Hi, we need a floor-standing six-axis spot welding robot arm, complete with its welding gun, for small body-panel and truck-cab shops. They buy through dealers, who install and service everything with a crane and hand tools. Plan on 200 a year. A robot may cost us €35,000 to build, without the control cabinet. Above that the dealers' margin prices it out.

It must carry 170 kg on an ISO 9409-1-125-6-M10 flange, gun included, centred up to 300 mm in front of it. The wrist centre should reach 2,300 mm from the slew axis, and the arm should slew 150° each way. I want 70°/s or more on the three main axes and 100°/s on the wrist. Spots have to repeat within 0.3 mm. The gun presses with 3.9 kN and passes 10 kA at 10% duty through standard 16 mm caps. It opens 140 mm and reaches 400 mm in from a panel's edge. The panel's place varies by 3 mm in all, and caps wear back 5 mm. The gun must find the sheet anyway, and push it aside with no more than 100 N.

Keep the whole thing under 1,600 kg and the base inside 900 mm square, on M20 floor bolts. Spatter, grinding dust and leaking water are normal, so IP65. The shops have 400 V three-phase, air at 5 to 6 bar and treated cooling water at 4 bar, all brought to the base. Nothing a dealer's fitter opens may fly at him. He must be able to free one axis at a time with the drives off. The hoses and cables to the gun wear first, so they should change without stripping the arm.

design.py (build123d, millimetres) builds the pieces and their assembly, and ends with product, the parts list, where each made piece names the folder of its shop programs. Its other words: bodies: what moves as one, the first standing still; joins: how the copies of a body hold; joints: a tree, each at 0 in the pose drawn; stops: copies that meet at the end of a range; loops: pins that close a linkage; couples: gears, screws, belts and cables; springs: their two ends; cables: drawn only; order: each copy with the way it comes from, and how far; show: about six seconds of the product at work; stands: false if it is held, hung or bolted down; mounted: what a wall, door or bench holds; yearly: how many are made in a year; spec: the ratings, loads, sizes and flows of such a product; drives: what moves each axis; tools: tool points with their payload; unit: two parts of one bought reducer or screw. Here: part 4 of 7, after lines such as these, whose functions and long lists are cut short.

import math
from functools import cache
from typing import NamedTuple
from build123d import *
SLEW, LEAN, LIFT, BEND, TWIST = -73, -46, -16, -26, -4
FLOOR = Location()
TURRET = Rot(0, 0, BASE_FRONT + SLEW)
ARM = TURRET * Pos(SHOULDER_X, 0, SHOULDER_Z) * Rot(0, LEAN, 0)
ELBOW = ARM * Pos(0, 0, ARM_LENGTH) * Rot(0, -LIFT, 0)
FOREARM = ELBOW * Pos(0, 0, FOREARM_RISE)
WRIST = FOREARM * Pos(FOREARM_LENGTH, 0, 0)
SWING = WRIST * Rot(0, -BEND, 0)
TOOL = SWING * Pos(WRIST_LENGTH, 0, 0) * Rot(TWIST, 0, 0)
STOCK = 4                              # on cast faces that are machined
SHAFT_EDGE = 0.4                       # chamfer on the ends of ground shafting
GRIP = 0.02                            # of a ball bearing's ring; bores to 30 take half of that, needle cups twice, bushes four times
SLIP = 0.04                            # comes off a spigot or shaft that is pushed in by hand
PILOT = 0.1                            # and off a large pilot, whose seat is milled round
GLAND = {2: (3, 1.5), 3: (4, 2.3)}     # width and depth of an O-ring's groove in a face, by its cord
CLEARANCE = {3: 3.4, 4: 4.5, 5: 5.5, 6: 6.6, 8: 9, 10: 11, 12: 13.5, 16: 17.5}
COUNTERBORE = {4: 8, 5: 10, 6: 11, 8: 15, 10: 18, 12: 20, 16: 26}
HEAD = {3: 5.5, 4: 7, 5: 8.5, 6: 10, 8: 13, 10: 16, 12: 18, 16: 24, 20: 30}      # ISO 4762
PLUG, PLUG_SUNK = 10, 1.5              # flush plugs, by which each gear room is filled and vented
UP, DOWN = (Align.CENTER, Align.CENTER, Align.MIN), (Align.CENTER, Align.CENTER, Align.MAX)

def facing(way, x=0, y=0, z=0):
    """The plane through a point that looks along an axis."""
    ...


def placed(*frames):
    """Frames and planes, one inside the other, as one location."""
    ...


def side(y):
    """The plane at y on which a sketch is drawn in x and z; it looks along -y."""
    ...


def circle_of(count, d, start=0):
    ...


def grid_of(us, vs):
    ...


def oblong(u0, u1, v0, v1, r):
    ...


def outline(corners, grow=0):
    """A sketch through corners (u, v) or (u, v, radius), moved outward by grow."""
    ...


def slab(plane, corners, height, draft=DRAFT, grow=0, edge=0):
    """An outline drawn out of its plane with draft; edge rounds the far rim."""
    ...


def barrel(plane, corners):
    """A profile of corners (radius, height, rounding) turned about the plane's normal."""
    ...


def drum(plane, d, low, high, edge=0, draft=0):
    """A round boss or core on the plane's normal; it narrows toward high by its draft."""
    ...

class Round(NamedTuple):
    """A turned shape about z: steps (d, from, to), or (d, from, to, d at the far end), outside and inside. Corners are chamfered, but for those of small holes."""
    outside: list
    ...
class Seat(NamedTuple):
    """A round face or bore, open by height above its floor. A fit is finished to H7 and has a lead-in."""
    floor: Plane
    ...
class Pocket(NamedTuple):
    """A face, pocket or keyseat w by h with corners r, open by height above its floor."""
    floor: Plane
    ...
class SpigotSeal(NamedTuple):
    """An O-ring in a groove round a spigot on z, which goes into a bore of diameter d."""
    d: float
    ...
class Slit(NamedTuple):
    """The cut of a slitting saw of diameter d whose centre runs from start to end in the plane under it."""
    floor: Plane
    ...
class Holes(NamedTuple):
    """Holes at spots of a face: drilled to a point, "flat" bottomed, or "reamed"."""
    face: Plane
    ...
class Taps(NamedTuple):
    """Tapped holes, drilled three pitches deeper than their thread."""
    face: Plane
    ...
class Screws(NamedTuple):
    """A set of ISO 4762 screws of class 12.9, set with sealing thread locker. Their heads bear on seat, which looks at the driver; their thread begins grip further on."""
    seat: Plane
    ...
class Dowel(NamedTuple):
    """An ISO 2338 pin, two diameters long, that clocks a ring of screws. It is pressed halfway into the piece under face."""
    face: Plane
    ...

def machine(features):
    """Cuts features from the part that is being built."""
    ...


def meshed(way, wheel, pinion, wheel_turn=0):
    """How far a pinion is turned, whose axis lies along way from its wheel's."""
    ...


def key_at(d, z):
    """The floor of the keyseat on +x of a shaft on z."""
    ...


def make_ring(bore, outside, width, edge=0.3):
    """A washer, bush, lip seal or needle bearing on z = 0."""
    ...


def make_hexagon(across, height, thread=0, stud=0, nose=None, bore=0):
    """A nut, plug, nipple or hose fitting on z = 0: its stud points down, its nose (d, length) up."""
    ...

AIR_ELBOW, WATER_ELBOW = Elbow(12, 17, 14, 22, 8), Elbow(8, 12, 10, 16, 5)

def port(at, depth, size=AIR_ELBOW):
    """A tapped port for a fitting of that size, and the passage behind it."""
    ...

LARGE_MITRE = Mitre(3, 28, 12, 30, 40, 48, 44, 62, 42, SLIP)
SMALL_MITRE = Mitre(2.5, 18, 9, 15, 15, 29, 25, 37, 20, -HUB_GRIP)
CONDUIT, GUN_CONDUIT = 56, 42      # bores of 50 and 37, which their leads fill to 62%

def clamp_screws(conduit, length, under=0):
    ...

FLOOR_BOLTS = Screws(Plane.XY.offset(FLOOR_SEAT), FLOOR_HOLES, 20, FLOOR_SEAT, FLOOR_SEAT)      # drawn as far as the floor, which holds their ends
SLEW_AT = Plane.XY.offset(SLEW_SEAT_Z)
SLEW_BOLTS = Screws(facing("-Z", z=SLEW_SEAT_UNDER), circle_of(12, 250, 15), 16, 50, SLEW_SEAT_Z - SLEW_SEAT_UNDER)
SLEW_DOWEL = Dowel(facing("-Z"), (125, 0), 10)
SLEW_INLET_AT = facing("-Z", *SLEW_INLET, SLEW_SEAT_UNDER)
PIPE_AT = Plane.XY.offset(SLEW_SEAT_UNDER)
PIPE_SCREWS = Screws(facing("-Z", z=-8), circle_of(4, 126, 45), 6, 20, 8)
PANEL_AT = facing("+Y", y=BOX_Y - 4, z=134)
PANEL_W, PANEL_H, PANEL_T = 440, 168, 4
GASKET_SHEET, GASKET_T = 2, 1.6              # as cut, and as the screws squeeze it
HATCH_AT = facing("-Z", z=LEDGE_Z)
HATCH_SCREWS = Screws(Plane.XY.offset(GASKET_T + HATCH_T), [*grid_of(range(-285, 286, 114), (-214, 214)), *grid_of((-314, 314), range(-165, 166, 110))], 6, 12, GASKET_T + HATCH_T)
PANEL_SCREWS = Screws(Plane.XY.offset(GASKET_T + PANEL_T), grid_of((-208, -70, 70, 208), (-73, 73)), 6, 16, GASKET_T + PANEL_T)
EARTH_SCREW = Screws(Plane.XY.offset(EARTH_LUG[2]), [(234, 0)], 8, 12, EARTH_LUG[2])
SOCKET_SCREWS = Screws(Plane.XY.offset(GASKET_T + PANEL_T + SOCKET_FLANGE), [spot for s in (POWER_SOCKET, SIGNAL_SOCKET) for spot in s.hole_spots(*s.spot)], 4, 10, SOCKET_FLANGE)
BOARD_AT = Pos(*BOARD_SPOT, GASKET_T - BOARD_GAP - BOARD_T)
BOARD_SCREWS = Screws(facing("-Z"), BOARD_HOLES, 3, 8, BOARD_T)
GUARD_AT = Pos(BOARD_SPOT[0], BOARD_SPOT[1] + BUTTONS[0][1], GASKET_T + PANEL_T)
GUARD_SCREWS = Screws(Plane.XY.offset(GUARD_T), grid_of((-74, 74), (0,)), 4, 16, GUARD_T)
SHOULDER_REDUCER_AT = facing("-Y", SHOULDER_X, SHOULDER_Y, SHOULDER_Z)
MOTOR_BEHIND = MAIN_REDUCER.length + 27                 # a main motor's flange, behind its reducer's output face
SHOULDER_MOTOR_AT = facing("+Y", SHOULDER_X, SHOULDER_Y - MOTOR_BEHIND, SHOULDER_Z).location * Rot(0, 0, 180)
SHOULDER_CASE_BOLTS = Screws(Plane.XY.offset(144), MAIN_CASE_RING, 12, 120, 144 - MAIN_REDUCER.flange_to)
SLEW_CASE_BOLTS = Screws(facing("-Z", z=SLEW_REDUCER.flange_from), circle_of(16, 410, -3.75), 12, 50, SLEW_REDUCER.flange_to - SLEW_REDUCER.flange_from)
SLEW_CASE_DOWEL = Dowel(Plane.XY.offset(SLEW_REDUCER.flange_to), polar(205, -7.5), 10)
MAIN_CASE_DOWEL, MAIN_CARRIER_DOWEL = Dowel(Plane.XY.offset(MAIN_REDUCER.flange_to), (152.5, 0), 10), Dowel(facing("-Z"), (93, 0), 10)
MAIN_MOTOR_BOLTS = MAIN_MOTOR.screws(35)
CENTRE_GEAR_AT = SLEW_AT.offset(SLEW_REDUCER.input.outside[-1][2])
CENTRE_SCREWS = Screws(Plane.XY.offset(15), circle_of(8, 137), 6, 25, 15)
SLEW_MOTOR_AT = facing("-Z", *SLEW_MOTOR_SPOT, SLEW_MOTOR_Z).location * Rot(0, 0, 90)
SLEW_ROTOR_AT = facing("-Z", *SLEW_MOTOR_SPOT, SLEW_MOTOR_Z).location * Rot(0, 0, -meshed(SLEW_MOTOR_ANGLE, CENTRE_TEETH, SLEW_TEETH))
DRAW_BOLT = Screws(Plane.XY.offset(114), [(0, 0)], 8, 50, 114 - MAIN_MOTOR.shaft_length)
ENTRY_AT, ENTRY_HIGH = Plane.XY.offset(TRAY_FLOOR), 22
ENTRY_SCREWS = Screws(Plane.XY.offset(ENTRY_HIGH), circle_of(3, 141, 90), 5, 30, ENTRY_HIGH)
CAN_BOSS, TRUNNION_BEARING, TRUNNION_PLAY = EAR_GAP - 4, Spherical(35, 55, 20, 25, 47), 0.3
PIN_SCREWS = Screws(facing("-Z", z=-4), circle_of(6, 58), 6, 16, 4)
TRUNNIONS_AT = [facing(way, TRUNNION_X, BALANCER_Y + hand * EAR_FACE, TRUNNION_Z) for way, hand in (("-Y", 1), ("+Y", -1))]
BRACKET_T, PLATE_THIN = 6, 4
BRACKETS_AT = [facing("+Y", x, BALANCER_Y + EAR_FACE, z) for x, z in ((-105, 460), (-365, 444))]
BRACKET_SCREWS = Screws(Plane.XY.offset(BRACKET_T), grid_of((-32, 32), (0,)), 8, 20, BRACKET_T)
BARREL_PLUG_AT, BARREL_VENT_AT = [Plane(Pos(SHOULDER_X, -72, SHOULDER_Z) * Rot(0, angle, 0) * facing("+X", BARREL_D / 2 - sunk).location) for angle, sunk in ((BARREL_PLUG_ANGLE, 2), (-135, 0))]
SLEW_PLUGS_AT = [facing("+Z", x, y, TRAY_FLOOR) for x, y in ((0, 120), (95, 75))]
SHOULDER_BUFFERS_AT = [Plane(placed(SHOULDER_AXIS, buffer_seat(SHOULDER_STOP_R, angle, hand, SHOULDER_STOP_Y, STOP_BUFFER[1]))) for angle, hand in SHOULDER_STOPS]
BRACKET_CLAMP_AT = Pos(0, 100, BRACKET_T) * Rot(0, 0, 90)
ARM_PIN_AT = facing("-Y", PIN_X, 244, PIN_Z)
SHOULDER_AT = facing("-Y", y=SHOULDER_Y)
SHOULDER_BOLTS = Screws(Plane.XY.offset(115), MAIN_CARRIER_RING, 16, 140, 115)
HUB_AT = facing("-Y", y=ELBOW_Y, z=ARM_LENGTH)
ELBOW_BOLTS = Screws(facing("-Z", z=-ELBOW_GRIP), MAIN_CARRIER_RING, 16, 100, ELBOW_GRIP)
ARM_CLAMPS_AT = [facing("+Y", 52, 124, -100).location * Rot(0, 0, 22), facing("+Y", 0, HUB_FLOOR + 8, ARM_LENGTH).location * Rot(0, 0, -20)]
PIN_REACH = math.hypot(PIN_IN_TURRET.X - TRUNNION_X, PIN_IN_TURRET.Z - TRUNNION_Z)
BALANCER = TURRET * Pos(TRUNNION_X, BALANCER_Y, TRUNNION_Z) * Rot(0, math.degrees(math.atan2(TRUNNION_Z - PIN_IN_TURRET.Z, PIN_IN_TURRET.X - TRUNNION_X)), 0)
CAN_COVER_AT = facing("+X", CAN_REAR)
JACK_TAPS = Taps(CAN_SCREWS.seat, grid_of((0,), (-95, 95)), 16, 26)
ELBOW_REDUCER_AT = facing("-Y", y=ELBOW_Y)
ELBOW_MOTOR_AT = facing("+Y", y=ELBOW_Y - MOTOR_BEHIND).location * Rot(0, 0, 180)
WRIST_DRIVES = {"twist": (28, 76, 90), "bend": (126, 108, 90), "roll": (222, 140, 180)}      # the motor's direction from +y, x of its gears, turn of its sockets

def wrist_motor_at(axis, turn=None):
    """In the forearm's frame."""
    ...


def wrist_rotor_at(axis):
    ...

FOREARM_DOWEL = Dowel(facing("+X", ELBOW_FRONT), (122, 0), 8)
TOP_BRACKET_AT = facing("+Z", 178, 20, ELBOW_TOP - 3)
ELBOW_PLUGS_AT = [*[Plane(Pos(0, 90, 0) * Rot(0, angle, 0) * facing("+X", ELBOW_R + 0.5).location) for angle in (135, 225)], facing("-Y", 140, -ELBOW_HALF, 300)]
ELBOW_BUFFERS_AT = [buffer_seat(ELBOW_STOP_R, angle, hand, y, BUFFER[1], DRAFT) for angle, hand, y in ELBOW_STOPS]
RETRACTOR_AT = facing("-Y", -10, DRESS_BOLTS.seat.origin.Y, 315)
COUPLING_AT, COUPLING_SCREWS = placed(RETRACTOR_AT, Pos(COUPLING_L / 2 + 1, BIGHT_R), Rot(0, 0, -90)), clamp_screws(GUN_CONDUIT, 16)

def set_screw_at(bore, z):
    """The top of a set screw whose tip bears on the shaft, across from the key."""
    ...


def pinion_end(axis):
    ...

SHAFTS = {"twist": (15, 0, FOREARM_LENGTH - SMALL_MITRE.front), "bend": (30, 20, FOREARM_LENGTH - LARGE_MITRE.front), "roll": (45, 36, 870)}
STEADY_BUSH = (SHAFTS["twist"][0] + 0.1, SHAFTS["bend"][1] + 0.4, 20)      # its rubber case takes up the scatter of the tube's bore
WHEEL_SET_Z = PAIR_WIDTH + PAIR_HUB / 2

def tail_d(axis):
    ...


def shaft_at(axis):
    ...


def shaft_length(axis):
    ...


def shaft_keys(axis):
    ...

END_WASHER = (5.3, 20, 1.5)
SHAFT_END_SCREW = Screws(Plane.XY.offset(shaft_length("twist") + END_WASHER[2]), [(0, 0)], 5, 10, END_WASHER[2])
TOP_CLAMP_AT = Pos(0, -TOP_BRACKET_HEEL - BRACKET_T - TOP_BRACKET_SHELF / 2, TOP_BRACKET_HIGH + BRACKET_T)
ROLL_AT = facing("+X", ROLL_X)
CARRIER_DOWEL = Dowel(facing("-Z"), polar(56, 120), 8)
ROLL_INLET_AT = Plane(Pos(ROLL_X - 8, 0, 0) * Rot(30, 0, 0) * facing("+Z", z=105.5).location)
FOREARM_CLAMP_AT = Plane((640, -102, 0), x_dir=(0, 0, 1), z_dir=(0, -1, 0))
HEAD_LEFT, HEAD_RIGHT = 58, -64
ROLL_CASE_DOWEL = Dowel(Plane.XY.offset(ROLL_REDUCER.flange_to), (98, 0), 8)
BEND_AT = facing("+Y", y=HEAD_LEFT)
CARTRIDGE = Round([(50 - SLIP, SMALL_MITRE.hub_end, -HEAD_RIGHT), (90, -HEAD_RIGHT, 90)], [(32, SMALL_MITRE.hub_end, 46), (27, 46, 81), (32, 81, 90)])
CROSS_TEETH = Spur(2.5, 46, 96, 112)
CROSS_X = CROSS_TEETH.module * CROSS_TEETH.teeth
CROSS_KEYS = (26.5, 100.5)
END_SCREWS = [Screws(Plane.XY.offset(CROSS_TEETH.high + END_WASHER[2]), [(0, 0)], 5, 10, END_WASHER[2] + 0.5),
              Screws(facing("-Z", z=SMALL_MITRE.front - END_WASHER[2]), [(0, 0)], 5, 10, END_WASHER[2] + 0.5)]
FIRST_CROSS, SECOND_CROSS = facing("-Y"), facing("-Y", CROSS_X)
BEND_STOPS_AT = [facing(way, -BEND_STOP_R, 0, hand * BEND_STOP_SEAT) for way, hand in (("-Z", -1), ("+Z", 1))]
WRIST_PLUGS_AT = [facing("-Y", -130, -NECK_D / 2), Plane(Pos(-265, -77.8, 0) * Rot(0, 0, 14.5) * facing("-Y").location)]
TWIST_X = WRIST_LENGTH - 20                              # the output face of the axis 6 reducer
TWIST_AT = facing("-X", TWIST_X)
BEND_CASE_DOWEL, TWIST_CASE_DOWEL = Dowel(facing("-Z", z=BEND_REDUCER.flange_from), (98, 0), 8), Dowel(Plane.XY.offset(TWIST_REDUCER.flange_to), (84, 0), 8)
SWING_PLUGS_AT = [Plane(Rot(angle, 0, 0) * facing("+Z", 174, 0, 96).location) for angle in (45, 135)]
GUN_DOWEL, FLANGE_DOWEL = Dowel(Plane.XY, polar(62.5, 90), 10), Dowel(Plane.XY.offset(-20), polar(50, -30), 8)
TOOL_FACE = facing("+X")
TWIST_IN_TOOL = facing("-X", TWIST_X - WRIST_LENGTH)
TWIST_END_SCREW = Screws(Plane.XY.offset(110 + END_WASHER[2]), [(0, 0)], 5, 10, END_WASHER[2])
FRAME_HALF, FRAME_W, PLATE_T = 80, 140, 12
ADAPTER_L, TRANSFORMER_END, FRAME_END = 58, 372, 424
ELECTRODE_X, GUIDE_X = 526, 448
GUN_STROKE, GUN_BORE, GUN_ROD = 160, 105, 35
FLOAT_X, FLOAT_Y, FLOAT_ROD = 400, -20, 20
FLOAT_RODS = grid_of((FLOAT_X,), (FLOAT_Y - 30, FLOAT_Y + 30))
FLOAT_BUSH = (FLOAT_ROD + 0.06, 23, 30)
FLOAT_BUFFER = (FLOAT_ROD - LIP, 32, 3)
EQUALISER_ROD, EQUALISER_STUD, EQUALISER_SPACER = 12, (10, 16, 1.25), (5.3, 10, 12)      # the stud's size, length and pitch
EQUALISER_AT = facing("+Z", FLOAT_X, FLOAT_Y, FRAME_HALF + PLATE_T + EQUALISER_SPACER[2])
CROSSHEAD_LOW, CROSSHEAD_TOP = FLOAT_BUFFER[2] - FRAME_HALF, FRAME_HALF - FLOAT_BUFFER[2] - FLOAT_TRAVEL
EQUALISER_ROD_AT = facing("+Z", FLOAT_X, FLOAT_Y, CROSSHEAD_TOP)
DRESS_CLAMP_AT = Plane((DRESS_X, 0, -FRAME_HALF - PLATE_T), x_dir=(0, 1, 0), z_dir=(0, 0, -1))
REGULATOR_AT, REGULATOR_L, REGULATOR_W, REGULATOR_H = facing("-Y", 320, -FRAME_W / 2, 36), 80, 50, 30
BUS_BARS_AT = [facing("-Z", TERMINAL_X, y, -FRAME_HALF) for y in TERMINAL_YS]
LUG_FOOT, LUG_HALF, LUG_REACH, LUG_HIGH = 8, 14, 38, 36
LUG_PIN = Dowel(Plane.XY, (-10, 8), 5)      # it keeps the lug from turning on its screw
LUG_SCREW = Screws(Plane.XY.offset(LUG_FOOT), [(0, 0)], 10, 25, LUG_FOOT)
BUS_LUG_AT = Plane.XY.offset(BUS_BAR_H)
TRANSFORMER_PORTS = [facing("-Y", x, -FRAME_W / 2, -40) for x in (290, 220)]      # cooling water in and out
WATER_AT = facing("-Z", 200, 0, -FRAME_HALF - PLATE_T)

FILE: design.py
WATER_L, WATER_W, WATER_H = 100, 80, 80
WATER_SCREWS = Screws(Plane.XY.offset(20), grid_of((-40, 40), (-24, 24)), 6, 30, 20)
WATER_SLEEVE = (CLEARANCE[6], 9, WATER_SCREWS.grip)      # it takes the screw's load off the plastic
# A gallery each for flow and return, from the back; two ports underneath feed the electrodes and the transformer side by side
SUPPLY_PORTS = [facing("-X", -WATER_L / 2, y, 40) for y in (-11, 11)]
WATER_PORTS = [facing("+Z", x, at.origin.Y, WATER_H) for at in SUPPLY_PORTS for x in (-16, 12)]
DRAIN_AT = facing("-Y", 9, -WATER_W / 2, WATER_H / 2)      # a plug on the left drains the flow gallery
DRAIN_THREAD = (12, 20)      # long, for its hold in the plastic
WATER_CUTS = [WATER_SCREWS.counterbores(WATER_H - 20), WATER_SCREWS.holes()._replace(d=WATER_SLEEVE[1]), Taps(DRAIN_AT, [(0, 0)], DRAIN_THREAD[0], DRAIN_THREAD[1] + 3),
              *[cut for ports, depth in ((SUPPLY_PORTS, 68), (WATER_PORTS, 45)) for at in ports for cut in port(at, depth)]]


def make_water_manifold():
    with BuildPart() as manifold:
        Box(WATER_L, WATER_W, WATER_H, align=UP)
        machine(WATER_CUTS)
    return manifold.part


def make_drain_plug():
    with BuildPart() as plug:
        add(make_hexagon(18, 11, *DRAIN_THREAD))
        add(drum(Plane.XY, 26, 0, 2))
    return plug.part


# The air cylinder is one casting with the equaliser's crosshead, the guide boss and the lug for the C-arm
CYLINDER_AT = facing("+Z", ELECTRODE_X)
CYLINDER_TOP, CYLINDER_FLOOR, CYLINDER_NOSE = 150, -92, -186
BORE_END = -76      # the piston has 21 of bore left when new caps meet, for their wear and the C-arm's spring; then comes a cast relief
CYLINDER_SKIN = [(0, CYLINDER_NOSE - 8), (32, CYLINDER_NOSE - STOCK), (35, -112, 4), (61.5, -108, 6), (63.5, 104, 40), (68, 118, 10), (68, CYLINDER_TOP + STOCK), (0, CYLINDER_TOP + 10)]
CROSSHEAD_FACES = [facing("+Z", z=CROSSHEAD_TOP), facing("-Z", z=CROSSHEAD_LOW)]
EQUALISER_TAP = Taps(EQUALISER_ROD_AT, [(0, 0)], EQUALISER_STUD[0], EQUALISER_STUD[1] + 3, EQUALISER_STUD[2])
CROSSHEAD = oblong(TRANSFORMER_END + 6, FRAME_END, CROSSHEAD_LOW - STOCK, CROSSHEAD_TOP + STOCK, 12)
CYLINDER_WEB = [(410, -60), (FRAME_END + 11, -60), (FRAME_END + 11, -100), (490, -100), (490, 84), (FRAME_END + 11, 84), (FRAME_END + 11, 56), (410, 56)]
C_ARM_HALF, INSULATOR_T, LUG_T = 24, 3, 24
LUG_Y = C_ARM_HALF + INSULATOR_T
LUG = [(440, -108), (520, -108), (520, -178, 10), (424, -186, 10), (410, -260, 10), (304, -260, 10), (304, -164, 20), (380, -124, 20)]
LUG_FACE = facing("+Y", y=LUG_Y + LUG_T)
# Four hardened sleeves in the C-arm enter insulating bushes in the lug. They place the fixed cap within 0.4, and carry the weld force in shear: 6.8 kN at most, a mean 16 MPa on a bush.
# The bolts only keep the faces together. Disc springs hold each at 6 kN as the laminate settles, which is 11 MPa on the bushes' flanges
DOWEL_SLEEVE, SLEEVE_SUNK, SLEEVE_PLAY = (13, 18, 40), 14, 0.08
C_ARM_WASHER, DISC_SPRINGS, BUSH_D, BUSH_FLANGE = (13, 35, 5), (12.2, 28, 3.2), 22, 3
BUSH_LENGTH = LUG_T + INSULATOR_T - 0.5
C_ARM_STACK = BUSH_FLANGE + C_ARM_WASHER[2] + DISC_SPRINGS[2]
C_ARM_BOLTS = Screws(LUG_FACE.offset(C_ARM_STACK), grid_of((332, 382), (186, 232)), 12, 70, C_ARM_STACK + LUG_T + INSULATOR_T + SLEEVE_SUNK)
SLEEVES_AT = [facing("+Y", u, C_ARM_HALF - SLEEVE_SUNK, -v) for u, v in C_ARM_BOLTS.spots]
INSULATING_BUSH = Round([(BUSH_D + 2 * GRIP, -BUSH_LENGTH, 0), (C_ARM_WASHER[1], 0, BUSH_FLANGE)], [(DOWEL_SLEEVE[1] + SLEEVE_PLAY, -BUSH_LENGTH, BUSH_FLANGE)], 0.4)
GUN_BUSH, GUN_SEAL, GUIDE_BUSH = (GUN_ROD + 0.05, 39, 50), (GUN_ROD, 45, 7), (16.05, 18, 25)
SEAL_LIP = 0.7      # by which the rod's seal is squeezed, inside and outside
NOSE_AT, GUIDE_NOSE_AT = facing("-Z", ELECTRODE_X, 0, CYLINDER_NOSE), facing("-Z", GUIDE_X, 0, CYLINDER_NOSE + 8)
GLAND_PLATE = (GUN_ROD + 3, 66, 3)      # it keeps the rod's seal in against the air
GLAND_SCREWS = Screws(Plane.XY.offset(GLAND_PLATE[2]), circle_of(4, 55, 45), 4, 12, GLAND_PLATE[2])
NOSE_PLUG_AT = facing("+X", ELECTRODE_X + 31, 0, -160)      # the rod's bush is greased here
SPARE_PAD_AT = facing("+Y", ELECTRODE_X - 22, 70, 128)      # a spare mounting pad
# A proximity switch looks at the guide rod from 1.5 away, and sees it only in the last 16 of the opening stroke
OPEN_SWITCH_AT, OPEN_SWITCH_D, OPEN_SWITCH_L, OPEN_SWITCH_SUNK = facing("-Y", GUIDE_X, -36, 6), 12, 50, 26.5
OPEN_SWITCH_TAP = Taps(OPEN_SWITCH_AT, [(0, 0)], OPEN_SWITCH_D, 33, 1)
CAP_SPIGOT = 12
CAP_O_RING = SpigotSeal(GUN_BORE, -CAP_SPIGOT / 2)
# Its recess lets the air at the piston while that lies against the cap
CAP = Round([*CAP_O_RING.grooved(GUN_BORE - PILOT, -CAP_SPIGOT, 0), (136, 0, 34)], [(45, -CAP_SPIGOT, 3 - CAP_SPIGOT), (AIR_ELBOW.bore, 3 - CAP_SPIGOT, 34)])
CAP_AT = CYLINDER_AT.offset(CYLINDER_TOP)
CAP_SCREWS = Screws(Plane.XY.offset(24), circle_of(4, 118, 45), 6, 40, 24)
CAP_PORT = Plane.XY.offset(34)
CAP_CUTS = [CAP_SCREWS.counterbores(10), CAP_SCREWS.holes(), Taps(CAP_PORT, [(0, 0)], AIR_ELBOW.thread, 10)]
AIR_AT = facing("+X", ELECTRODE_X + 70, 0, 66)
AIR_W, AIR_L, AIR_H = 32, 176, 25
AIR_SCREWS = Screws(Plane.XY.offset(17), [(8, -56), (8, 56)], 6, 25, 17)
AIR_PORTS = [facing(way, -5, hand * AIR_L / 2, AIR_H / 2) for way, hand in (("-Y", -1), ("+Y", 1))]
AIR_CUTS = [AIR_SCREWS.counterbores(AIR_H - 17), AIR_SCREWS.holes(), *[cut for at in AIR_PORTS for cut in port(at, AIR_L / 2 + 1)]]
RETURN_PORT = facing("-Y", ELECTRODE_X, -72, CYLINDER_FLOOR + 10)
CYLINDER_BORE = Seat(CYLINDER_AT.offset(BORE_END), GUN_BORE, CYLINDER_TOP - BORE_END, True)
# Bore and cap; rod bush, seal and gland plate; guide with its vent and switch; crosshead; lug; air manifold and nose plug; spare pad; return port
CYLINDER_CUTS = [
    Seat(CAP_AT, 150, 12), CYLINDER_BORE, CAP_SCREWS.on(CAP_AT).taps(),
    Seat(NOSE_AT, 76, 9), Holes(NOSE_AT, [(0, 0)], GUN_ROD + 2, CYLINDER_FLOOR - CYLINDER_NOSE + STOCK + 1, "flat"),
    Seat(NOSE_AT.offset(-GUN_SEAL[2] - GUN_BUSH[2]), GUN_BUSH[1], GUN_BUSH[2], True), Seat(NOSE_AT.offset(-GUN_SEAL[2]), GUN_SEAL[1], GUN_SEAL[2], True), GLAND_SCREWS.on(NOSE_AT).taps(),
    Holes(GUIDE_NOSE_AT.offset(8), [(0, 0)], 30, 8, "flat"), Holes(GUIDE_NOSE_AT, [(0, 0)], 17.5, 202), Seat(GUIDE_NOSE_AT.offset(-GUIDE_BUSH[2]), GUIDE_BUSH[1], GUIDE_BUSH[2], True),
    Holes(facing("-Y", GUIDE_X, -38, 21), [(0, 0)], 4, 36), Holes(OPEN_SWITCH_AT.offset(4), [(0, 0)], 22, 4, "flat"), OPEN_SWITCH_TAP,
    *[Pocket(face.shift_origin((FLOAT_X - 5, FLOAT_Y - 6, face.origin.Z)), 76, 112, 25, STOCK + 1) for face in CROSSHEAD_FACES],
    *[Seat(facing("+Z", *spot, CROSSHEAD_TOP - FLOAT_BUSH[2]), FLOAT_BUSH[1], FLOAT_BUSH[2], True) for spot in FLOAT_RODS],
    Holes(CROSSHEAD_FACES[0], FLOAT_RODS, FLOAT_BUSH[1], CROSSHEAD_TOP - CROSSHEAD_LOW + STOCK + 2, "reamed"), EQUALISER_TAP,
    Pocket(facing("-Y", 357, LUG_Y, -212), 126, 110, 10, STOCK + 2), Holes(LUG_FACE.offset(5), C_ARM_BOLTS.spots, C_ARM_WASHER[1] + 3, 5, "flat"), Holes(LUG_FACE, C_ARM_BOLTS.spots, BUSH_D, LUG_T + STOCK + 1, "reamed"),
    Pocket(AIR_AT, 60, AIR_L + 30, 25, 8), AIR_SCREWS.on(AIR_AT).taps(), Holes(NOSE_PLUG_AT.offset(4), [(0, 0)], 20, 4, "flat"), Taps(NOSE_PLUG_AT, [(0, 0)], 8, 9),
    Pocket(SPARE_PAD_AT, 70, 64, 25, STOCK), Taps(SPARE_PAD_AT, [(10, -7), (-10, 7)], 6, 10),
    Seat(RETURN_PORT, 40, 5), *port(RETURN_PORT, 22),
]


@cache
def cylinder_body():
    with BuildPart() as body:
        # Barrel and guide boss; web and manifold pad; crosshead; lug; spare pad; boss of the return port
        add(barrel(CYLINDER_AT, CYLINDER_SKIN))
        add(barrel(facing("+Z", GUIDE_X), [(0, CYLINDER_NOSE + 2), (13, CYLINDER_NOSE + 4), (14, -60), (0, -50)]))
        for height in (38, -14):
            add(slab(side(0), CYLINDER_WEB, height, edge=4))
            add(slab(side(0), oblong(ELECTRODE_X + 40, ELECTRODE_X + 74, -24, 146, 6), math.copysign(18, height), edge=3))
        for height in (48 - FLOAT_Y, -48 - FLOAT_Y):
            add(slab(side(0), CROSSHEAD, height, edge=8))
        add(slab(side(0), [(GUIDE_X, -176), (ELECTRODE_X, -176), (ELECTRODE_X, -90), (GUIDE_X, -90)], -LUG_Y))
        add(slab(side(LUG_Y - STOCK), LUG, -LUG_T - STOCK - 2, edge=4))
        add(slab(SPARE_PAD_AT.offset(-SPARE_PAD_AT.origin.Y), oblong(-21, 21, -18, 18, 5), SPARE_PAD_AT.origin.Y + 3))
        add(drum(RETURN_PORT, 34, -20, 3, draft=5))
    return body.part


@cache
def cylinder_room():
    with BuildPart() as room:
        add(barrel(CYLINDER_AT, [(0, CYLINDER_NOSE - 10), (14, CYLINDER_NOSE - 10), (14, CYLINDER_FLOOR), (GUN_BORE / 2 + 1.5, CYLINDER_FLOOR, 5), (GUN_BORE / 2 + 1.5, BORE_END + 3),
                                 (GUN_BORE / 2 - 3, BORE_END + 8), (GUN_BORE / 2 - 3, CYLINDER_TOP + 12), (0, CYLINDER_TOP + 12)]))
    return room.part


def make_gun_cylinder():
    with BuildPart() as cylinder:
        add(cylinder_body())
        add(cylinder_room(), mode=Mode.SUBTRACT)
        machine(CYLINDER_CUTS)
    return cylinder.part


def make_open_switch():
    with BuildPart() as switch:
        Round([(OPEN_SWITCH_D, -OPEN_SWITCH_SUNK, OPEN_SWITCH_L - OPEN_SWITCH_SUNK)]).turn()
    return switch.part


def make_open_switch_nut():
    return make_hexagon(17, 4, bore=OPEN_SWITCH_D)


def gland_sketch():
    with BuildSketch() as sketch:
        Circle(GLAND_PLATE[1] / 2)
        Circle(GLAND_PLATE[0] / 2, mode=Mode.SUBTRACT)
        with Locations(GLAND_SCREWS.spots):
            Circle(CLEARANCE[4] / 2, mode=Mode.SUBTRACT)
    return sketch.sketch


def make_gland_plate():
    with BuildPart() as plate:
        extrude(gland_sketch(), GLAND_PLATE[2])
    return plate.part


def make_cylinder_cap():
    with BuildPart() as cap:
        CAP.turn()
        machine(CAP_CUTS)
    return cap.part


def make_air_manifold():
    with BuildPart() as manifold:
        Box(AIR_W, AIR_L, AIR_H, align=UP)
        machine(AIR_CUTS)
    return manifold.part


PISTON_SEAL = (96, 5)                                    # O-ring: bore, cord
# The piston runs on two guide strips and stops on a cushion, so that no metal of it touches the cylinder
WEAR_BAND, WEAR_BAND_ZS, PISTON_CUSHION = (GUN_BORE - 3.1, GUN_BORE - 0.1, 7), (2.5, 20.5), (50, 90, 3)
GUN_PISTON = Round([(GUN_BORE - 1, 0, 2.5), (WEAR_BAND[0], 2.5, 9.5), (GUN_BORE - 1, 9.5, 12), (96.4, 12, 17.6), (GUN_BORE - 1, 17.6, 20.5), (WEAR_BAND[0], 20.5, 27.5), (GUN_BORE - 1, 27.5, 30)],
                   [(GUN_ROD + 0.1, 0, 5), (CLEARANCE[12], 5, 17), (COUNTERBORE[12], 17, 30)], 0.3)
CUSHION_AT = CAP_AT.offset(-CAP_SPIGOT - PISTON_CUSHION[2])
GUN_PISTON_AT = CUSHION_AT.offset(-30)
PISTON_RING, SHANK_RING = (12.2, 18, 1.5), (16.2, 20, 1.5)      # copper sealing rings, DIN 7603
RING_RECESS, RING_SUNK = SHANK_RING[1] + 0.5, 1      # it centres a shank's ring under the whole round of the collar
HOLDER_TOP, HOLDER_LOW, HOLDER_NOSE = -228, -272, -327
GUN_ROD_AT = CYLINDER_AT.offset(HOLDER_TOP - 28)
GUN_ROD_LENGTH = GUN_PISTON_AT.origin.Z + 5 - GUN_ROD_AT.origin.Z
PISTON_SCREW = Screws(Plane.XY.offset(GUN_ROD_LENGTH + 12 + PISTON_RING[2]), [(0, 0)], 12, 30, 12 + PISTON_RING[2])
GUN_GUIDE_D, GUN_GUIDE_LENGTH = 16, 256
GUN_GUIDE_AT = facing("+Z", GUIDE_X, 0, HOLDER_TOP - 6)
GUN_GUIDE_SCREW = Screws(facing("-Z", z=-14), [(0, 0)], 8, 30, 14)


def make_gun_piston():
    with BuildPart() as piston:
        GUN_PISTON.turn()
    return piston.part


def make_gun_rod():
    with BuildPart() as rod:
        Round([(GUN_ROD, 0, GUN_ROD_LENGTH)], edge=SHAFT_EDGE).turn()
        PISTON_SCREW.taps().cut()
    return rod.part


def make_gun_guide():
    with BuildPart() as guide:
        Round([(GUN_GUIDE_D, 0, GUN_GUIDE_LENGTH)], edge=SHAFT_EDGE).turn()
        GUN_GUIDE_SCREW.taps().cut()
    return guide.part


# The moving holder is clamped on the rod and reaches back to the guide rod
HOLDER_W = 46
HOLDER = [(GUIDE_X - 16, HOLDER_TOP), (ELECTRODE_X + 42, HOLDER_TOP), (ELECTRODE_X + 42, HOLDER_TOP - 28, 4), (ELECTRODE_X + 20, HOLDER_LOW), (ELECTRODE_X + 12, HOLDER_LOW - 6, 12), (ELECTRODE_X + 12, HOLDER_NOSE),
          (ELECTRODE_X - 12, HOLDER_NOSE), (ELECTRODE_X - 12, HOLDER_LOW - 6, 12), (ELECTRODE_X - 30, HOLDER_TOP - 30, 12), (GUIDE_X - 16, HOLDER_TOP - 30)]
HOLDER_SCREW = Screws(facing("+Y", ELECTRODE_X + 29, HOLDER_W / 2 - 8, HOLDER_TOP - 13), [(0, 0)], 8, 30, HOLDER_W / 2 - 7)
SHANK_THREAD, SHANK_TAIL = 16, 22
SHANK_RECESS = Holes(facing("-Z", ELECTRODE_X, 0, HOLDER_NOSE), [(0, 0)], RING_RECESS, RING_SUNK, "flat")
SHANK_TAP = Taps(SHANK_RECESS.face.offset(-RING_SUNK), [(0, 0)], SHANK_THREAD, SHANK_TAIL + 2)
# In each holder the water runs through a deflector tube to the floor of the cap, and back round the tube; the tube's collar parts the two ports
DEFLECTOR_D, DEFLECTOR_BORE, COLLAR_D, COLLAR_L = 5, 4, 8, 6
FLOW_Z, RETURN_Z = -264.5, -281
HOLDER_PORTS = [facing("-Y", ELECTRODE_X, -HOLDER_W / 2, z) for z in (FLOW_Z, RETURN_Z)]
HOLDER_LUG_AT = facing("-Y", GUIDE_X + 50, -HOLDER_W / 2, HOLDER_TOP - 15)
# Rod and guide; shank, water and shunt; flats; clamp
HOLDER_CUTS = [
    Seat(GUN_ROD_AT, GUN_ROD + 0.02, 28, True), Holes(GUN_GUIDE_AT.offset(6), [(0, 0)], GUN_GUIDE_D, 6, "flat"),
    GUN_GUIDE_SCREW.on(GUN_GUIDE_AT).counterbores(10), GUN_GUIDE_SCREW.on(GUN_GUIDE_AT).holes(),
    SHANK_RECESS, SHANK_TAP, Holes(SHANK_RECESS.face, [(0, 0)], 10, RETURN_Z + 3 - HOLDER_NOSE), Holes(SHANK_RECESS.face, [(0, 0)], COLLAR_D, FLOW_Z + 1 - HOLDER_NOSE),
    *[cut for at in HOLDER_PORTS for cut in port(at, HOLDER_W / 2 - 1, WATER_ELBOW)], LUG_SCREW.on(HOLDER_LUG_AT).taps(), LUG_PIN.on(HOLDER_LUG_AT).hole(),
    *[Pocket(facing(way, ELECTRODE_X, hand * 12, HOLDER_NOSE + 7), 60, 50, 10, HOLDER_W / 2 - 11) for way, hand in (("+Y", 1), ("-Y", -1))],
    HOLDER_SCREW.counterbores(8), HOLDER_SCREW.holes(-1)._replace(kind="flat"), HOLDER_SCREW.taps(),
    Slit(facing("+Y", y=-1), (ELECTRODE_X + 110, -HOLDER_TOP + 2), (ELECTRODE_X + 57, -HOLDER_TOP + 2), 100),
]


def make_moving_holder():
    with BuildPart() as holder:
        add(slab(side(HOLDER_W / 2), HOLDER, HOLDER_W, draft=0))
        machine(HOLDER_CUTS)
    return holder.part


JAW_Z, JAW_END = -688, 436                               # the fixed holder's axis, and the end of the C-arm
# Tempered to T6, it bears 70 MPa in its corners and 50 MPa at the jaw under the greatest weld force
C_ARM = [(406, -166, 6), (402, -330, 34), (32, -416, 46), (24, -678, 52), (392, -676), (392, -711), (-42, -790, 92), (-68, -356, 84), (295, -278, 44), (297, -166, 6)]
JAW_D, JAW_BORE, JAW_TOP, JAW_BOSS = 30, 10, -627, 52
JAW_BEND = 45      # the least that the tube bears
JAW_FROM = JAW_END - 58
JAW_SCREWS = Screws(facing("+Y", y=9), [(404, 717), (424, 717)], 6, 20, 10)
# The water crosses the arm, and runs in two hoses along its right face to the jaw and back
JAW_FLOOR, JAW_O_RING = facing("+X", JAW_FROM, 0, JAW_Z), (16, 2)
JAW_RECESS = GLAND[JAW_O_RING[1]][1]
FLOW_X, RETURN_X = JAW_FROM - 34, JAW_FROM - 13
JAW_PAD_AT = facing("-Y", (FLOW_X + RETURN_X) / 2, -JAW_BOSS / 2 - 1, JAW_Z)      # it stands proud, so that a spanner reaches its fittings
CROSSING_PORTS = [facing(way, 160, hand * (C_ARM_HALF - 1.5), -326) for way, hand in (("+Y", 1), ("-Y", -1))]
C_ARM_PORTS = [*CROSSING_PORTS, *[facing("-Y", x, JAW_PAD_AT.origin.Y, JAW_Z) for x in (FLOW_X, RETURN_X)]]
HOSE_CLIPS_AT = [facing("-Y", x, -C_ARM_HALF, z).location * Rot(0, 0, turn) for x, z, turn in ((60, -370, -77), (-15, -560, 0), (150, -715, 95))]
CLIP_HIGH, CLIP_HOSES = 11, [(9, 0, 4), (-9, 0, 4)]
CLIP_SCREW = Screws(Plane.XY.offset(CLIP_HIGH), [(0, 0)], 5, 20, CLIP_HIGH)
# The fixed shunt's lug is clad with aluminium where it lies on the milled back of the neck, at 1.7 A/mm2
C_ARM_LUG_AT, ARM_LUG = facing("-X", 300, 0, -209), (40, 50, LUG_FOOT)
ARM_LUG_SCREWS = Screws(Plane.XY.offset(LUG_FOOT), grid_of((-11, 11), (0,)), 10, 30, LUG_FOOT)
ARM_LUG_TAPS = ARM_LUG_SCREWS.on(C_ARM_LUG_AT).taps()
# A pin in the fixed holder enters a slot in the jaw, and stands the electrode upright
JAW_PIN = Dowel(facing("-Y", JAW_END - 6, -JAW_D / 2, JAW_Z), (0, 0), 5)
JAW_SLOT = Pocket(facing("-Y", JAW_END - 2, 2 - JAW_D / 2, JAW_Z), 16, JAW_PIN.d + SLIP, (JAW_PIN.d + SLIP) / 2, (JAW_BOSS - JAW_D) / 2 + 3)
# A sheet of laminate covers the arm's right face wherever the moving shunt passes it; its screws lie outside the shunt's sweep
SHUNT_GUARD = [(404, -168, 5), (400, -329, 34), (200, -375, 5), (200, -300, 5), (298, -279, 44), (301, -168, 5)]
SHUNT_GUARD_SCREWS = Screws(side(-C_ARM_HALF - INSULATOR_T), [(357, -180), (357, -232), (214, -335)], 5, 12, INSULATOR_T)
# Lug face and sleeves; jaw with its clamp and slot; its O-ring and water ways; ports, hose clips and guard; shunt
C_ARM_CUTS = [
    Pocket(facing("+Y", 355, C_ARM_HALF, -212), 130, 120, 25, STOCK + 1), *[Seat(at, DOWEL_SLEEVE[1], SLEEVE_SUNK, True) for at in SLEEVES_AT], C_ARM_BOLTS.taps(),
    Seat(facing("+X", JAW_END, 0, JAW_Z), 90, 8), Seat(JAW_FLOOR, JAW_D + 0.02, JAW_END - JAW_FROM, True),
    JAW_SCREWS.counterbores(8), JAW_SCREWS.holes(-1)._replace(kind="flat"), JAW_SCREWS.taps(),
    Slit(facing("+Y", y=-1), (500, 742), (428, 742), 100), JAW_SLOT,
    Seat(JAW_FLOOR.offset(-JAW_RECESS), JAW_O_RING[0] + 2 * JAW_O_RING[1], JAW_RECESS, True, False),
    Holes(JAW_FLOOR, [(0, 0)], JAW_BORE, JAW_FROM - RETURN_X + 4), Holes(JAW_FLOOR, [(0, 0)], COLLAR_D, JAW_FROM - FLOW_X + 1),
    *[Holes(at.offset(6), [(0, 0)], 28, 6, "flat") for at in CROSSING_PORTS], Pocket(JAW_PAD_AT, 80, 60, 25, STOCK),
    *[cut for at in C_ARM_PORTS for cut in port(at, abs(at.origin.Y), WATER_ELBOW)], *[CLIP_SCREW.on(at).taps() for at in HOSE_CLIPS_AT], SHUNT_GUARD_SCREWS.taps(),
    Pocket(facing("+Y", C_ARM_LUG_AT.origin.X - 15, -C_ARM_HALF - 0.5, -199), 30, 96, 10, 2 * C_ARM_HALF + 1),
]


@cache
def c_arm_body():
    with BuildPart() as body:
        for hand in (1, -1):
            add(slab(side(0), C_ARM, hand * C_ARM_HALF, draft=5, grow=1, edge=4))
            add(slab(side(0), oblong(386, JAW_END + 2, -728, JAW_Z, 8), hand * 14, draft=3, edge=2))
        add(slab(side(C_ARM_HALF - 6), oblong(308, 398, -254, -171, 8), -9, draft=5))
        add(slab(JAW_PAD_AT.offset(-12), oblong(-24, 24, -12, 12, 10), 15, draft=5))
        add(barrel(facing("+X", 0, 0, JAW_Z), [(0, 300), (JAW_BOSS / 2, 326, 20), (JAW_BOSS / 2, JAW_END + 3), (0, JAW_END + 6)]))
    return body.part


def make_c_arm():
    with BuildPart() as arm:
        add(c_arm_body())
        machine([*C_ARM_CUTS, ARM_LUG_TAPS])
    return arm.part


def shunt_guard_sketch():
    with BuildSketch() as sketch:
        add(outline(SHUNT_GUARD))
        with Locations(SHUNT_GUARD_SCREWS.spots):
            Circle(CLEARANCE[SHUNT_GUARD_SCREWS.size] / 2, mode=Mode.SUBTRACT)
    return sketch.sketch


def make_shunt_guard():
    with BuildPart() as guard:
        extrude(shunt_guard_sketch(), INSULATOR_T, dir=(0, 0, 1))
    return guard.part


@cache
def make_disc_springs():
    """Two that lie in one another, as the bolt presses them."""
    bore, outside, high = DISC_SPRINGS
    with BuildPart() as pair:
        add(barrel(Plane.XY, [(bore / 2, 0.2), (outside / 2 - 2, 0), (outside / 2, 0), (outside / 2, high - 0.2), (HEAD[12] / 2, high), (bore / 2, high)]))
    return pair.part


def make_dowel_sleeve():
    bore, outside, length = DOWEL_SLEEVE
    return make_ring(bore, outside + GRIP, length, 0.8)


def make_arm_lug():
    with BuildPart() as lug:
        Box(*ARM_LUG, align=UP)
        ARM_LUG_SCREWS.holes().cut()
    return lug.part


def insulator_sketch():
    with BuildSketch() as sketch:
        add(outline(oblong(306, 404, -256, -166, 5)))
        with Locations([(u, -v) for u, v in C_ARM_BOLTS.spots]):
            Circle(BUSH_D / 2 + 0.3, mode=Mode.SUBTRACT)
    return sketch.sketch


def make_insulator():
    with BuildPart() as plate:
        extrude(side(0) * insulator_sketch(), INSULATOR_T, dir=(0, 1, 0))
    return plate.part


JAW_RING_RECESS = Holes(facing("+Z", ELECTRODE_X, 0, JAW_TOP), [(0, 0)], RING_RECESS, RING_SUNK, "flat")
JAW_TAP = Taps(JAW_RING_RECESS.face.offset(-RING_SUNK), [(0, 0)], SHANK_THREAD, SHANK_TAIL + 2)


def bent_holder():
    with BuildPart() as tube:
        with BuildLine(Plane.XZ):
            FilletPolyline((JAW_FROM, JAW_Z), (ELECTRODE_X, JAW_Z), (ELECTRODE_X, JAW_TOP), radius=JAW_BEND)
        with BuildSketch(JAW_FLOOR):
            Circle(JAW_D / 2)
            Circle(JAW_BORE / 2, mode=Mode.SUBTRACT)
        sweep()
    return tube.part


def make_fixed_holder():
    with BuildPart() as holder:
        add(bent_holder())
        machine([JAW_RING_RECESS, JAW_TAP, JAW_PIN.hole()])
    return holder.part


def make_hose_clip():
    """The two hoses run along y."""
    with BuildPart() as clip:
        add(slab(side(7), [(-17, 0), (17, 0), (17, CLIP_HIGH, 5), (-17, CLIP_HIGH, 5)], 14, 0))
        for x, _, z in CLIP_HOSES:
            add(slab(side(8), oblong(x - 4.1, x + 4.1, -5, 2 * z + 0.1, 4.1), 16, 0), mode=Mode.SUBTRACT)
        CLIP_SCREW.holes().cut()
    return clip.part


# The shank's tip is the 1:10 taper of a 16 mm cap, ISO 5821
CAP_MOUTH, CAP_FLOOR, CAP_TIP = 49.5, 59.5, 69.5
SHANK = Round([(SHANK_THREAD, -SHANK_TAIL, -4), (13, -4, 0), (22, 0, 13), (14, 13, CAP_MOUTH - 1), (12.2, CAP_MOUTH - 1, CAP_FLOOR - 3, 11.4)], [(7, -SHANK_TAIL, CAP_FLOOR - 3)])
SHANK_CUTS = [Pocket(facing(way, x, 0, 15), 30, 24, 8, 3) for way, x in (("+X", 9.5), ("-X", -9.5))]      # spanner flats, which end 3 short of the sealing face
ELECTRODE_CAP = [(0, CAP_FLOOR), (5.5, CAP_FLOOR), (6, CAP_MOUTH), (8, CAP_MOUTH), (8, CAP_TIP, 5), (0, CAP_TIP)]
SHANKS_AT = [tap.face.offset(SHANK_RING[2]) for tap in (SHANK_TAP, JAW_TAP)]


def deflector(collar, path, shank):
    """A tube that runs from its collar to the cap's floor, where it is cut aslant so that it stays open."""
    with BuildPart() as tube:
        with BuildSketch(collar) as section:
            Circle(DEFLECTOR_D / 2)
            Circle(DEFLECTOR_BORE / 2, mode=Mode.SUBTRACT)
        sweep(section.sketch, path)
        add(barrel(collar, oblong(DEFLECTOR_BORE / 2, COLLAR_D / 2 + 2 * GRIP, 0, COLLAR_L, 0)))
        add(slab(Plane(placed(shank, side(5))), [(3, CAP_FLOOR + 0.4), (-3, CAP_FLOOR + 0.4), (-3, CAP_FLOOR - 5.6)], 10, 0), mode=Mode.SUBTRACT)
    return tube.part


def make_moving_deflector():
    collar = facing("-Z", ELECTRODE_X, 0, FLOW_Z - 3.5)
    return deflector(collar, Line(collar.origin, SHANKS_AT[0].offset(CAP_FLOOR).origin), SHANKS_AT[0])


def make_fixed_deflector():
    collar = facing("+X", FLOW_X + 4, 0, JAW_Z)
    return deflector(collar, FilletPolyline(collar.origin, (ELECTRODE_X, 0, JAW_Z), SHANKS_AT[1].offset(CAP_FLOOR).origin, radius=JAW_BEND), SHANKS_AT[1])


@cache
def make_shank():
    with BuildPart() as shank:
        SHANK.turn()
        machine(SHANK_CUTS)
    return shank.part


@cache
def make_electrode_cap():
    with BuildPart() as cap:
        revolve(Plane.XZ * outline(ELECTRODE_CAP), Axis.Z)
    return cap.part


@cache
def make_insulating_bush():
    with BuildPart() as bush:
        INSULATING_BUSH.turn()
    return bush.part


# ================================================================ where the pieces stand
PANEL = placed(PANEL_AT)
PANEL_TOP = PANEL * Pos(0, 0, GASKET_T + PANEL_T)
ROLL, BEND_GEAR, TWIST_GEAR = placed(FOREARM, ROLL_AT), placed(WRIST, BEND_AT), placed(SWING, TWIST_AT)
SHOULDER_GEAR, SHOULDER_OUT = placed(TURRET, SHOULDER_REDUCER_AT), placed(ARM, SHOULDER_AT)
ELBOW_GEAR, ELBOW_OUT = placed(ELBOW, ELBOW_REDUCER_AT), placed(ARM, HUB_AT)
BEND_CASE, TWIST_OUT = placed(SWING, BEND_AT), placed(TOOL, TWIST_IN_TOOL)
SLEW_FRAME, SHOULDER_FRAME, ELBOW_FRAME = TURRET * SLEW_MOTOR_AT, TURRET * SHOULDER_MOTOR_AT, ELBOW * ELBOW_MOTOR_AT
SLEW_ROTOR, SHOULDER_ROTOR, ELBOW_ROTOR = TURRET * SLEW_ROTOR_AT, *[at * Pos(0, 0, MOTOR_BEHIND) * Rot(180, 0, 0) for at in (SHOULDER_GEAR, ELBOW_GEAR)]

WRIST_MOTORS = [FOREARM * wrist_motor_at(axis) for axis in WRIST_DRIVES]
WRIST_ROTORS = [FOREARM * wrist_rotor_at(axis) for axis in WRIST_DRIVES]
TWIST_SHAFT, BEND_SHAFT, ROLL_SHAFT = [FOREARM * shaft_at(axis) for axis in WRIST_DRIVES]
SHAFT_MITRE = placed(WRIST, Plane(origin=(0, 0, 0), x_dir=(0, 1, 0), z_dir=(-1, 0, 0)))
BEND_MITRE = placed(WRIST, facing("+Y"), Rot(0, 0, 180 / LARGE_MITRE.teeth))
BEND_INPUT = BEND_MITRE * Pos(0, 0, HEAD_LEFT)
CARTRIDGES = [placed(WRIST, FIRST_CROSS), placed(SWING, SECOND_CROSS)]
FIRST_TURN = 180 / SMALL_MITRE.teeth
SECOND_TURN = meshed(0, CROSS_TEETH, CROSS_TEETH, FIRST_TURN - BEND)
CROSSES = [CARTRIDGES[0] * Rot(0, 0, FIRST_TURN), CARTRIDGES[1] * Rot(0, 0, SECOND_TURN)]
TWIST_MITRE = placed(SWING, facing("+X", CROSS_X), Rot(0, 0, 180 / SMALL_MITRE.teeth - SECOND_TURN))
TWIST_INPUT = TWIST_MITRE * Pos(0, 0, TWIST_X - CROSS_X) * Rot(180, 0, 0)
GUN_FACE = placed(TOOL, TOOL_FACE)
BRACKETS = [placed(TURRET, at) for at in BRACKETS_AT]
CLAMPS = [*[at * BRACKET_CLAMP_AT for at in BRACKETS], *[ARM * at * Pos(0, 0, PLATE_THIN) for at in ARM_CLAMPS_AT], placed(ELBOW, TOP_BRACKET_AT, TOP_CLAMP_AT)]
SHAFT_KEYS = [placed(FOREARM, shaft_at(axis), key_at(SHAFTS[axis][0], z)) for axis in WRIST_DRIVES for z in shaft_keys(axis)]
SMALL_KEYS, LARGE_KEYS = [*SHAFT_KEYS[:2], *[placed(at, key_at(15, z)) for at in CROSSES for z in CROSS_KEYS]], SHAFT_KEYS[2:]
SET_SCREWS = [placed(FOREARM, shaft_at(axis), set_screw_at(tail_d(axis), WHEEL_SET_Z)) for axis in WRIST_DRIVES]
PINION_WASHERS = [at * Pos(0, 0, pinion_end(axis)) for axis, at in zip(WRIST_DRIVES, WRIST_ROTORS)]
CROSS_BEARINGS = [at * Pos(0, 0, z) for at in CARTRIDGES for z in (SMALL_MITRE.hub_end, CARTRIDGE.inside[2][1])]
END_WASHERS = [*[placed(at, s.seat.offset(-END_WASHER[2])) for at in CROSSES for s in END_SCREWS], placed(TWIST_INPUT, TWIST_END_SCREW.seat.offset(-END_WASHER[2])),
               placed(TWIST_SHAFT, SHAFT_END_SCREW.seat.offset(-END_WASHER[2]))]
TRUNNION_BEARINGS = [placed(BALANCER, facing(way, y=hand * (CAN_BOSS - TRUNNION_BEARING.width))) for way, hand in (("+Y", 1), ("-Y", -1))]
EYE = BALANCER * Pos(PIN_REACH, 0, 0)
AIR_FITTINGS = [placed(TOOL, AIR_AT, AIR_PORTS[1]), placed(TOOL, CAP_AT, CAP_PORT)]
AIR_ELBOWS = [placed(TOOL, AIR_AT, AIR_PORTS[0]), placed(TOOL, RETURN_PORT)]
SUPPLY_FITTINGS, WATER_FITTINGS = [[placed(TOOL, WATER_AT, at) for at in ports] for ports in (SUPPLY_PORTS, WATER_PORTS)]
# In the order of the flow: across the C-arm, at the jaw, at the moving holder; then at the transformer
WATER_ELBOWS = [placed(TOOL, at, Rot(0, 0, turn)) for at, turn in zip(C_ARM_PORTS + HOLDER_PORTS + TRANSFORMER_PORTS, (70, 34, 5, 50, 0, 0, 90, 90))]
HOSE_CLIPS, DRESS_CLAMP, ENTRY = [TOOL * at for at in HOSE_CLIPS_AT], placed(TOOL, DRESS_CLAMP_AT), placed(TURRET, ENTRY_AT)
FLUSH_PLUGS = [placed(frame, at.offset(-PLUG_SUNK)) for frame, places in ((TURRET, [*SLEW_PLUGS_AT, BARREL_VENT_AT]), (ELBOW, ELBOW_PLUGS_AT), (FOREARM, [ROLL_INLET_AT]), (WRIST, WRIST_PLUGS_AT), (SWING, SWING_PLUGS_AT))
               for at in places]
BUFFERS = [placed(WRIST, BEND_STOPS_AT[0]), *[placed(ELBOW, at) for at in ELBOW_BUFFERS_AT], placed(WRIST, BEND_STOPS_AT[1])]
STOP_BUFFERS = [placed(TURRET, at) for at in SHOULDER_BUFFERS_AT]
JACK_PLUGS = [placed(BALANCER, CAN_COVER_AT, JACK_TAPS.face, Pos(*spot)) for spot in JACK_TAPS.spots]
GREASE_ELBOW = placed(SLEW_INLET_AT, Rot(0, 0, 90))
COUPLING, RETRACTOR, GLIDING_RING = ELBOW * COUPLING_AT, placed(ELBOW, RETRACTOR_AT), placed(FOREARM, FOREARM_CLAMP_AT)
FLOAT_BUSHES = [TOOL * Pos(*spot, z) for z in (CROSSHEAD_TOP - FLOAT_BUSH[2], CROSSHEAD_LOW) for spot in FLOAT_RODS]
FLOAT_BUFFERS = [TOOL * Pos(*spot, z) for z in (FRAME_HALF - FLOAT_BUFFER[2], -FRAME_HALF) for spot in FLOAT_RODS]
EQUALISER, REGULATOR, OPEN_SWITCH = [placed(TOOL, at) for at in (EQUALISER_AT, REGULATOR_AT, OPEN_SWITCH_AT)]
STEADY = BEND_SHAFT * Pos(0, 0, (shaft_length("bend") - STEADY_BUSH[2]) / 2)
GASKET_SUNK = Pos(0, 0, (GASKET_T - GASKET_SHEET) / 2)
SHUNT_LUGS, C_ARM_LUG = [*[placed(TOOL, at, BUS_LUG_AT) for at in BUS_BARS_AT], placed(TOOL, HOLDER_LUG_AT)], placed(TOOL, C_ARM_LUG_AT)
# Every dowel: the body it belongs to, the copy it is pressed into, and the dowel in the robot's frame
DOWELS = {
    "Dowel": [("tool", "Tool flange-1", GUN_DOWEL.on(GUN_FACE)), ("base", "Slew reducer carrier-1", SLEW_DOWEL.on(SLEW_AT)), ("turret", "Slew reducer case-1", SLEW_CASE_DOWEL.on(placed(TURRET, SLEW_AT))),
              ("turret", "Shoulder reducer case-1", MAIN_CASE_DOWEL.on(SHOULDER_GEAR)), ("arm", "Shoulder reducer carrier-1", MAIN_CARRIER_DOWEL.on(SHOULDER_OUT)),
              ("arm", "Elbow reducer carrier-1", MAIN_CARRIER_DOWEL.on(ELBOW_OUT)), ("elbow", "Elbow reducer case-1", MAIN_CASE_DOWEL.on(ELBOW_GEAR))],
    "Small dowel": [("elbow", "Elbow housing-1", FOREARM_DOWEL.on(FOREARM)), ("elbow", "Roll reducer carrier-1", CARRIER_DOWEL.on(ROLL)), ("wrist", "Roll reducer case-1", ROLL_CASE_DOWEL.on(ROLL)),
                    ("wrist", "Bend reducer carrier-1", CARRIER_DOWEL.on(BEND_GEAR)), ("swing", "Bend reducer case-1", BEND_CASE_DOWEL.on(BEND_CASE)),
                    ("swing", "Twist reducer case-1", TWIST_CASE_DOWEL.on(TWIST_GEAR)), ("tool", "Twist reducer carrier-1", FLANGE_DOWEL.on(GUN_FACE))],
    "Locating pin": [("tool", "Bus bar-1", LUG_PIN.on(SHUNT_LUGS[0])), ("tool", "Bus bar-2", LUG_PIN.on(SHUNT_LUGS[1])), ("gun rod", "Moving holder-1", LUG_PIN.on(SHUNT_LUGS[2])),
                     ("gun head", "Fixed holder-1", JAW_PIN.on(TOOL))],
}

# Every set of screws: the body it belongs to, the frame it is given in, the set
SCREWS = {
    "Slew bolt": ("base", FLOOR, SLEW_BOLTS), "Pipe screw": ("base", placed(PIPE_AT), PIPE_SCREWS), "Panel screw": ("base", PANEL, PANEL_SCREWS),
    "Floor bolt": ("base", FLOOR, FLOOR_BOLTS), "Bottom screw": ("base", placed(HATCH_AT), HATCH_SCREWS), "Guard screw": ("base", PANEL * GUARD_AT, GUARD_SCREWS),
    "Socket screw": ("base", PANEL, SOCKET_SCREWS), "Board screw": ("base", PANEL * BOARD_AT, BOARD_SCREWS), "Earth screw": ("base", PANEL, EARTH_SCREW), "Entry screw": ("turret", ENTRY, ENTRY_SCREWS),
    "Slew case bolt": ("turret", placed(TURRET, SLEW_AT), SLEW_CASE_BOLTS), "Centre gear screw": ("centre gear", placed(TURRET, CENTRE_GEAR_AT), CENTRE_SCREWS),
    "Draw bolt": ("slew rotor", SLEW_ROTOR, DRAW_BOLT), "Slew motor bolt": ("turret", SLEW_FRAME, MAIN_MOTOR_BOLTS),
    "Shoulder case bolt": ("turret", SHOULDER_GEAR, SHOULDER_CASE_BOLTS), "Shoulder motor bolt": ("turret", SHOULDER_FRAME, MAIN_MOTOR_BOLTS),
    "Left trunnion screw": ("turret", placed(TURRET, TRUNNIONS_AT[0]), PIN_SCREWS), "Right trunnion screw": ("turret", placed(TURRET, TRUNNIONS_AT[1]), PIN_SCREWS),
    "Front bracket screw": ("turret", BRACKETS[0], BRACKET_SCREWS), "Rear bracket screw": ("turret", BRACKETS[1], BRACKET_SCREWS),
    "Front clamp screw": ("turret", CLAMPS[0], clamp_screws(CONDUIT, 12)), "Rear clamp screw": ("turret", CLAMPS[1], clamp_screws(CONDUIT, 12)),
    "Shoulder bolt": ("arm", SHOULDER_OUT, SHOULDER_BOLTS), "Arm pin screw": ("arm", placed(ARM, ARM_PIN_AT), PIN_SCREWS), "Elbow bolt": ("arm", ELBOW_OUT, ELBOW_BOLTS),
    "Disc clamp screw": ("arm", CLAMPS[2], clamp_screws(CONDUIT, 20, PLATE_THIN)), "Hub clamp screw": ("arm", CLAMPS[3], clamp_screws(CONDUIT, 20, PLATE_THIN)),
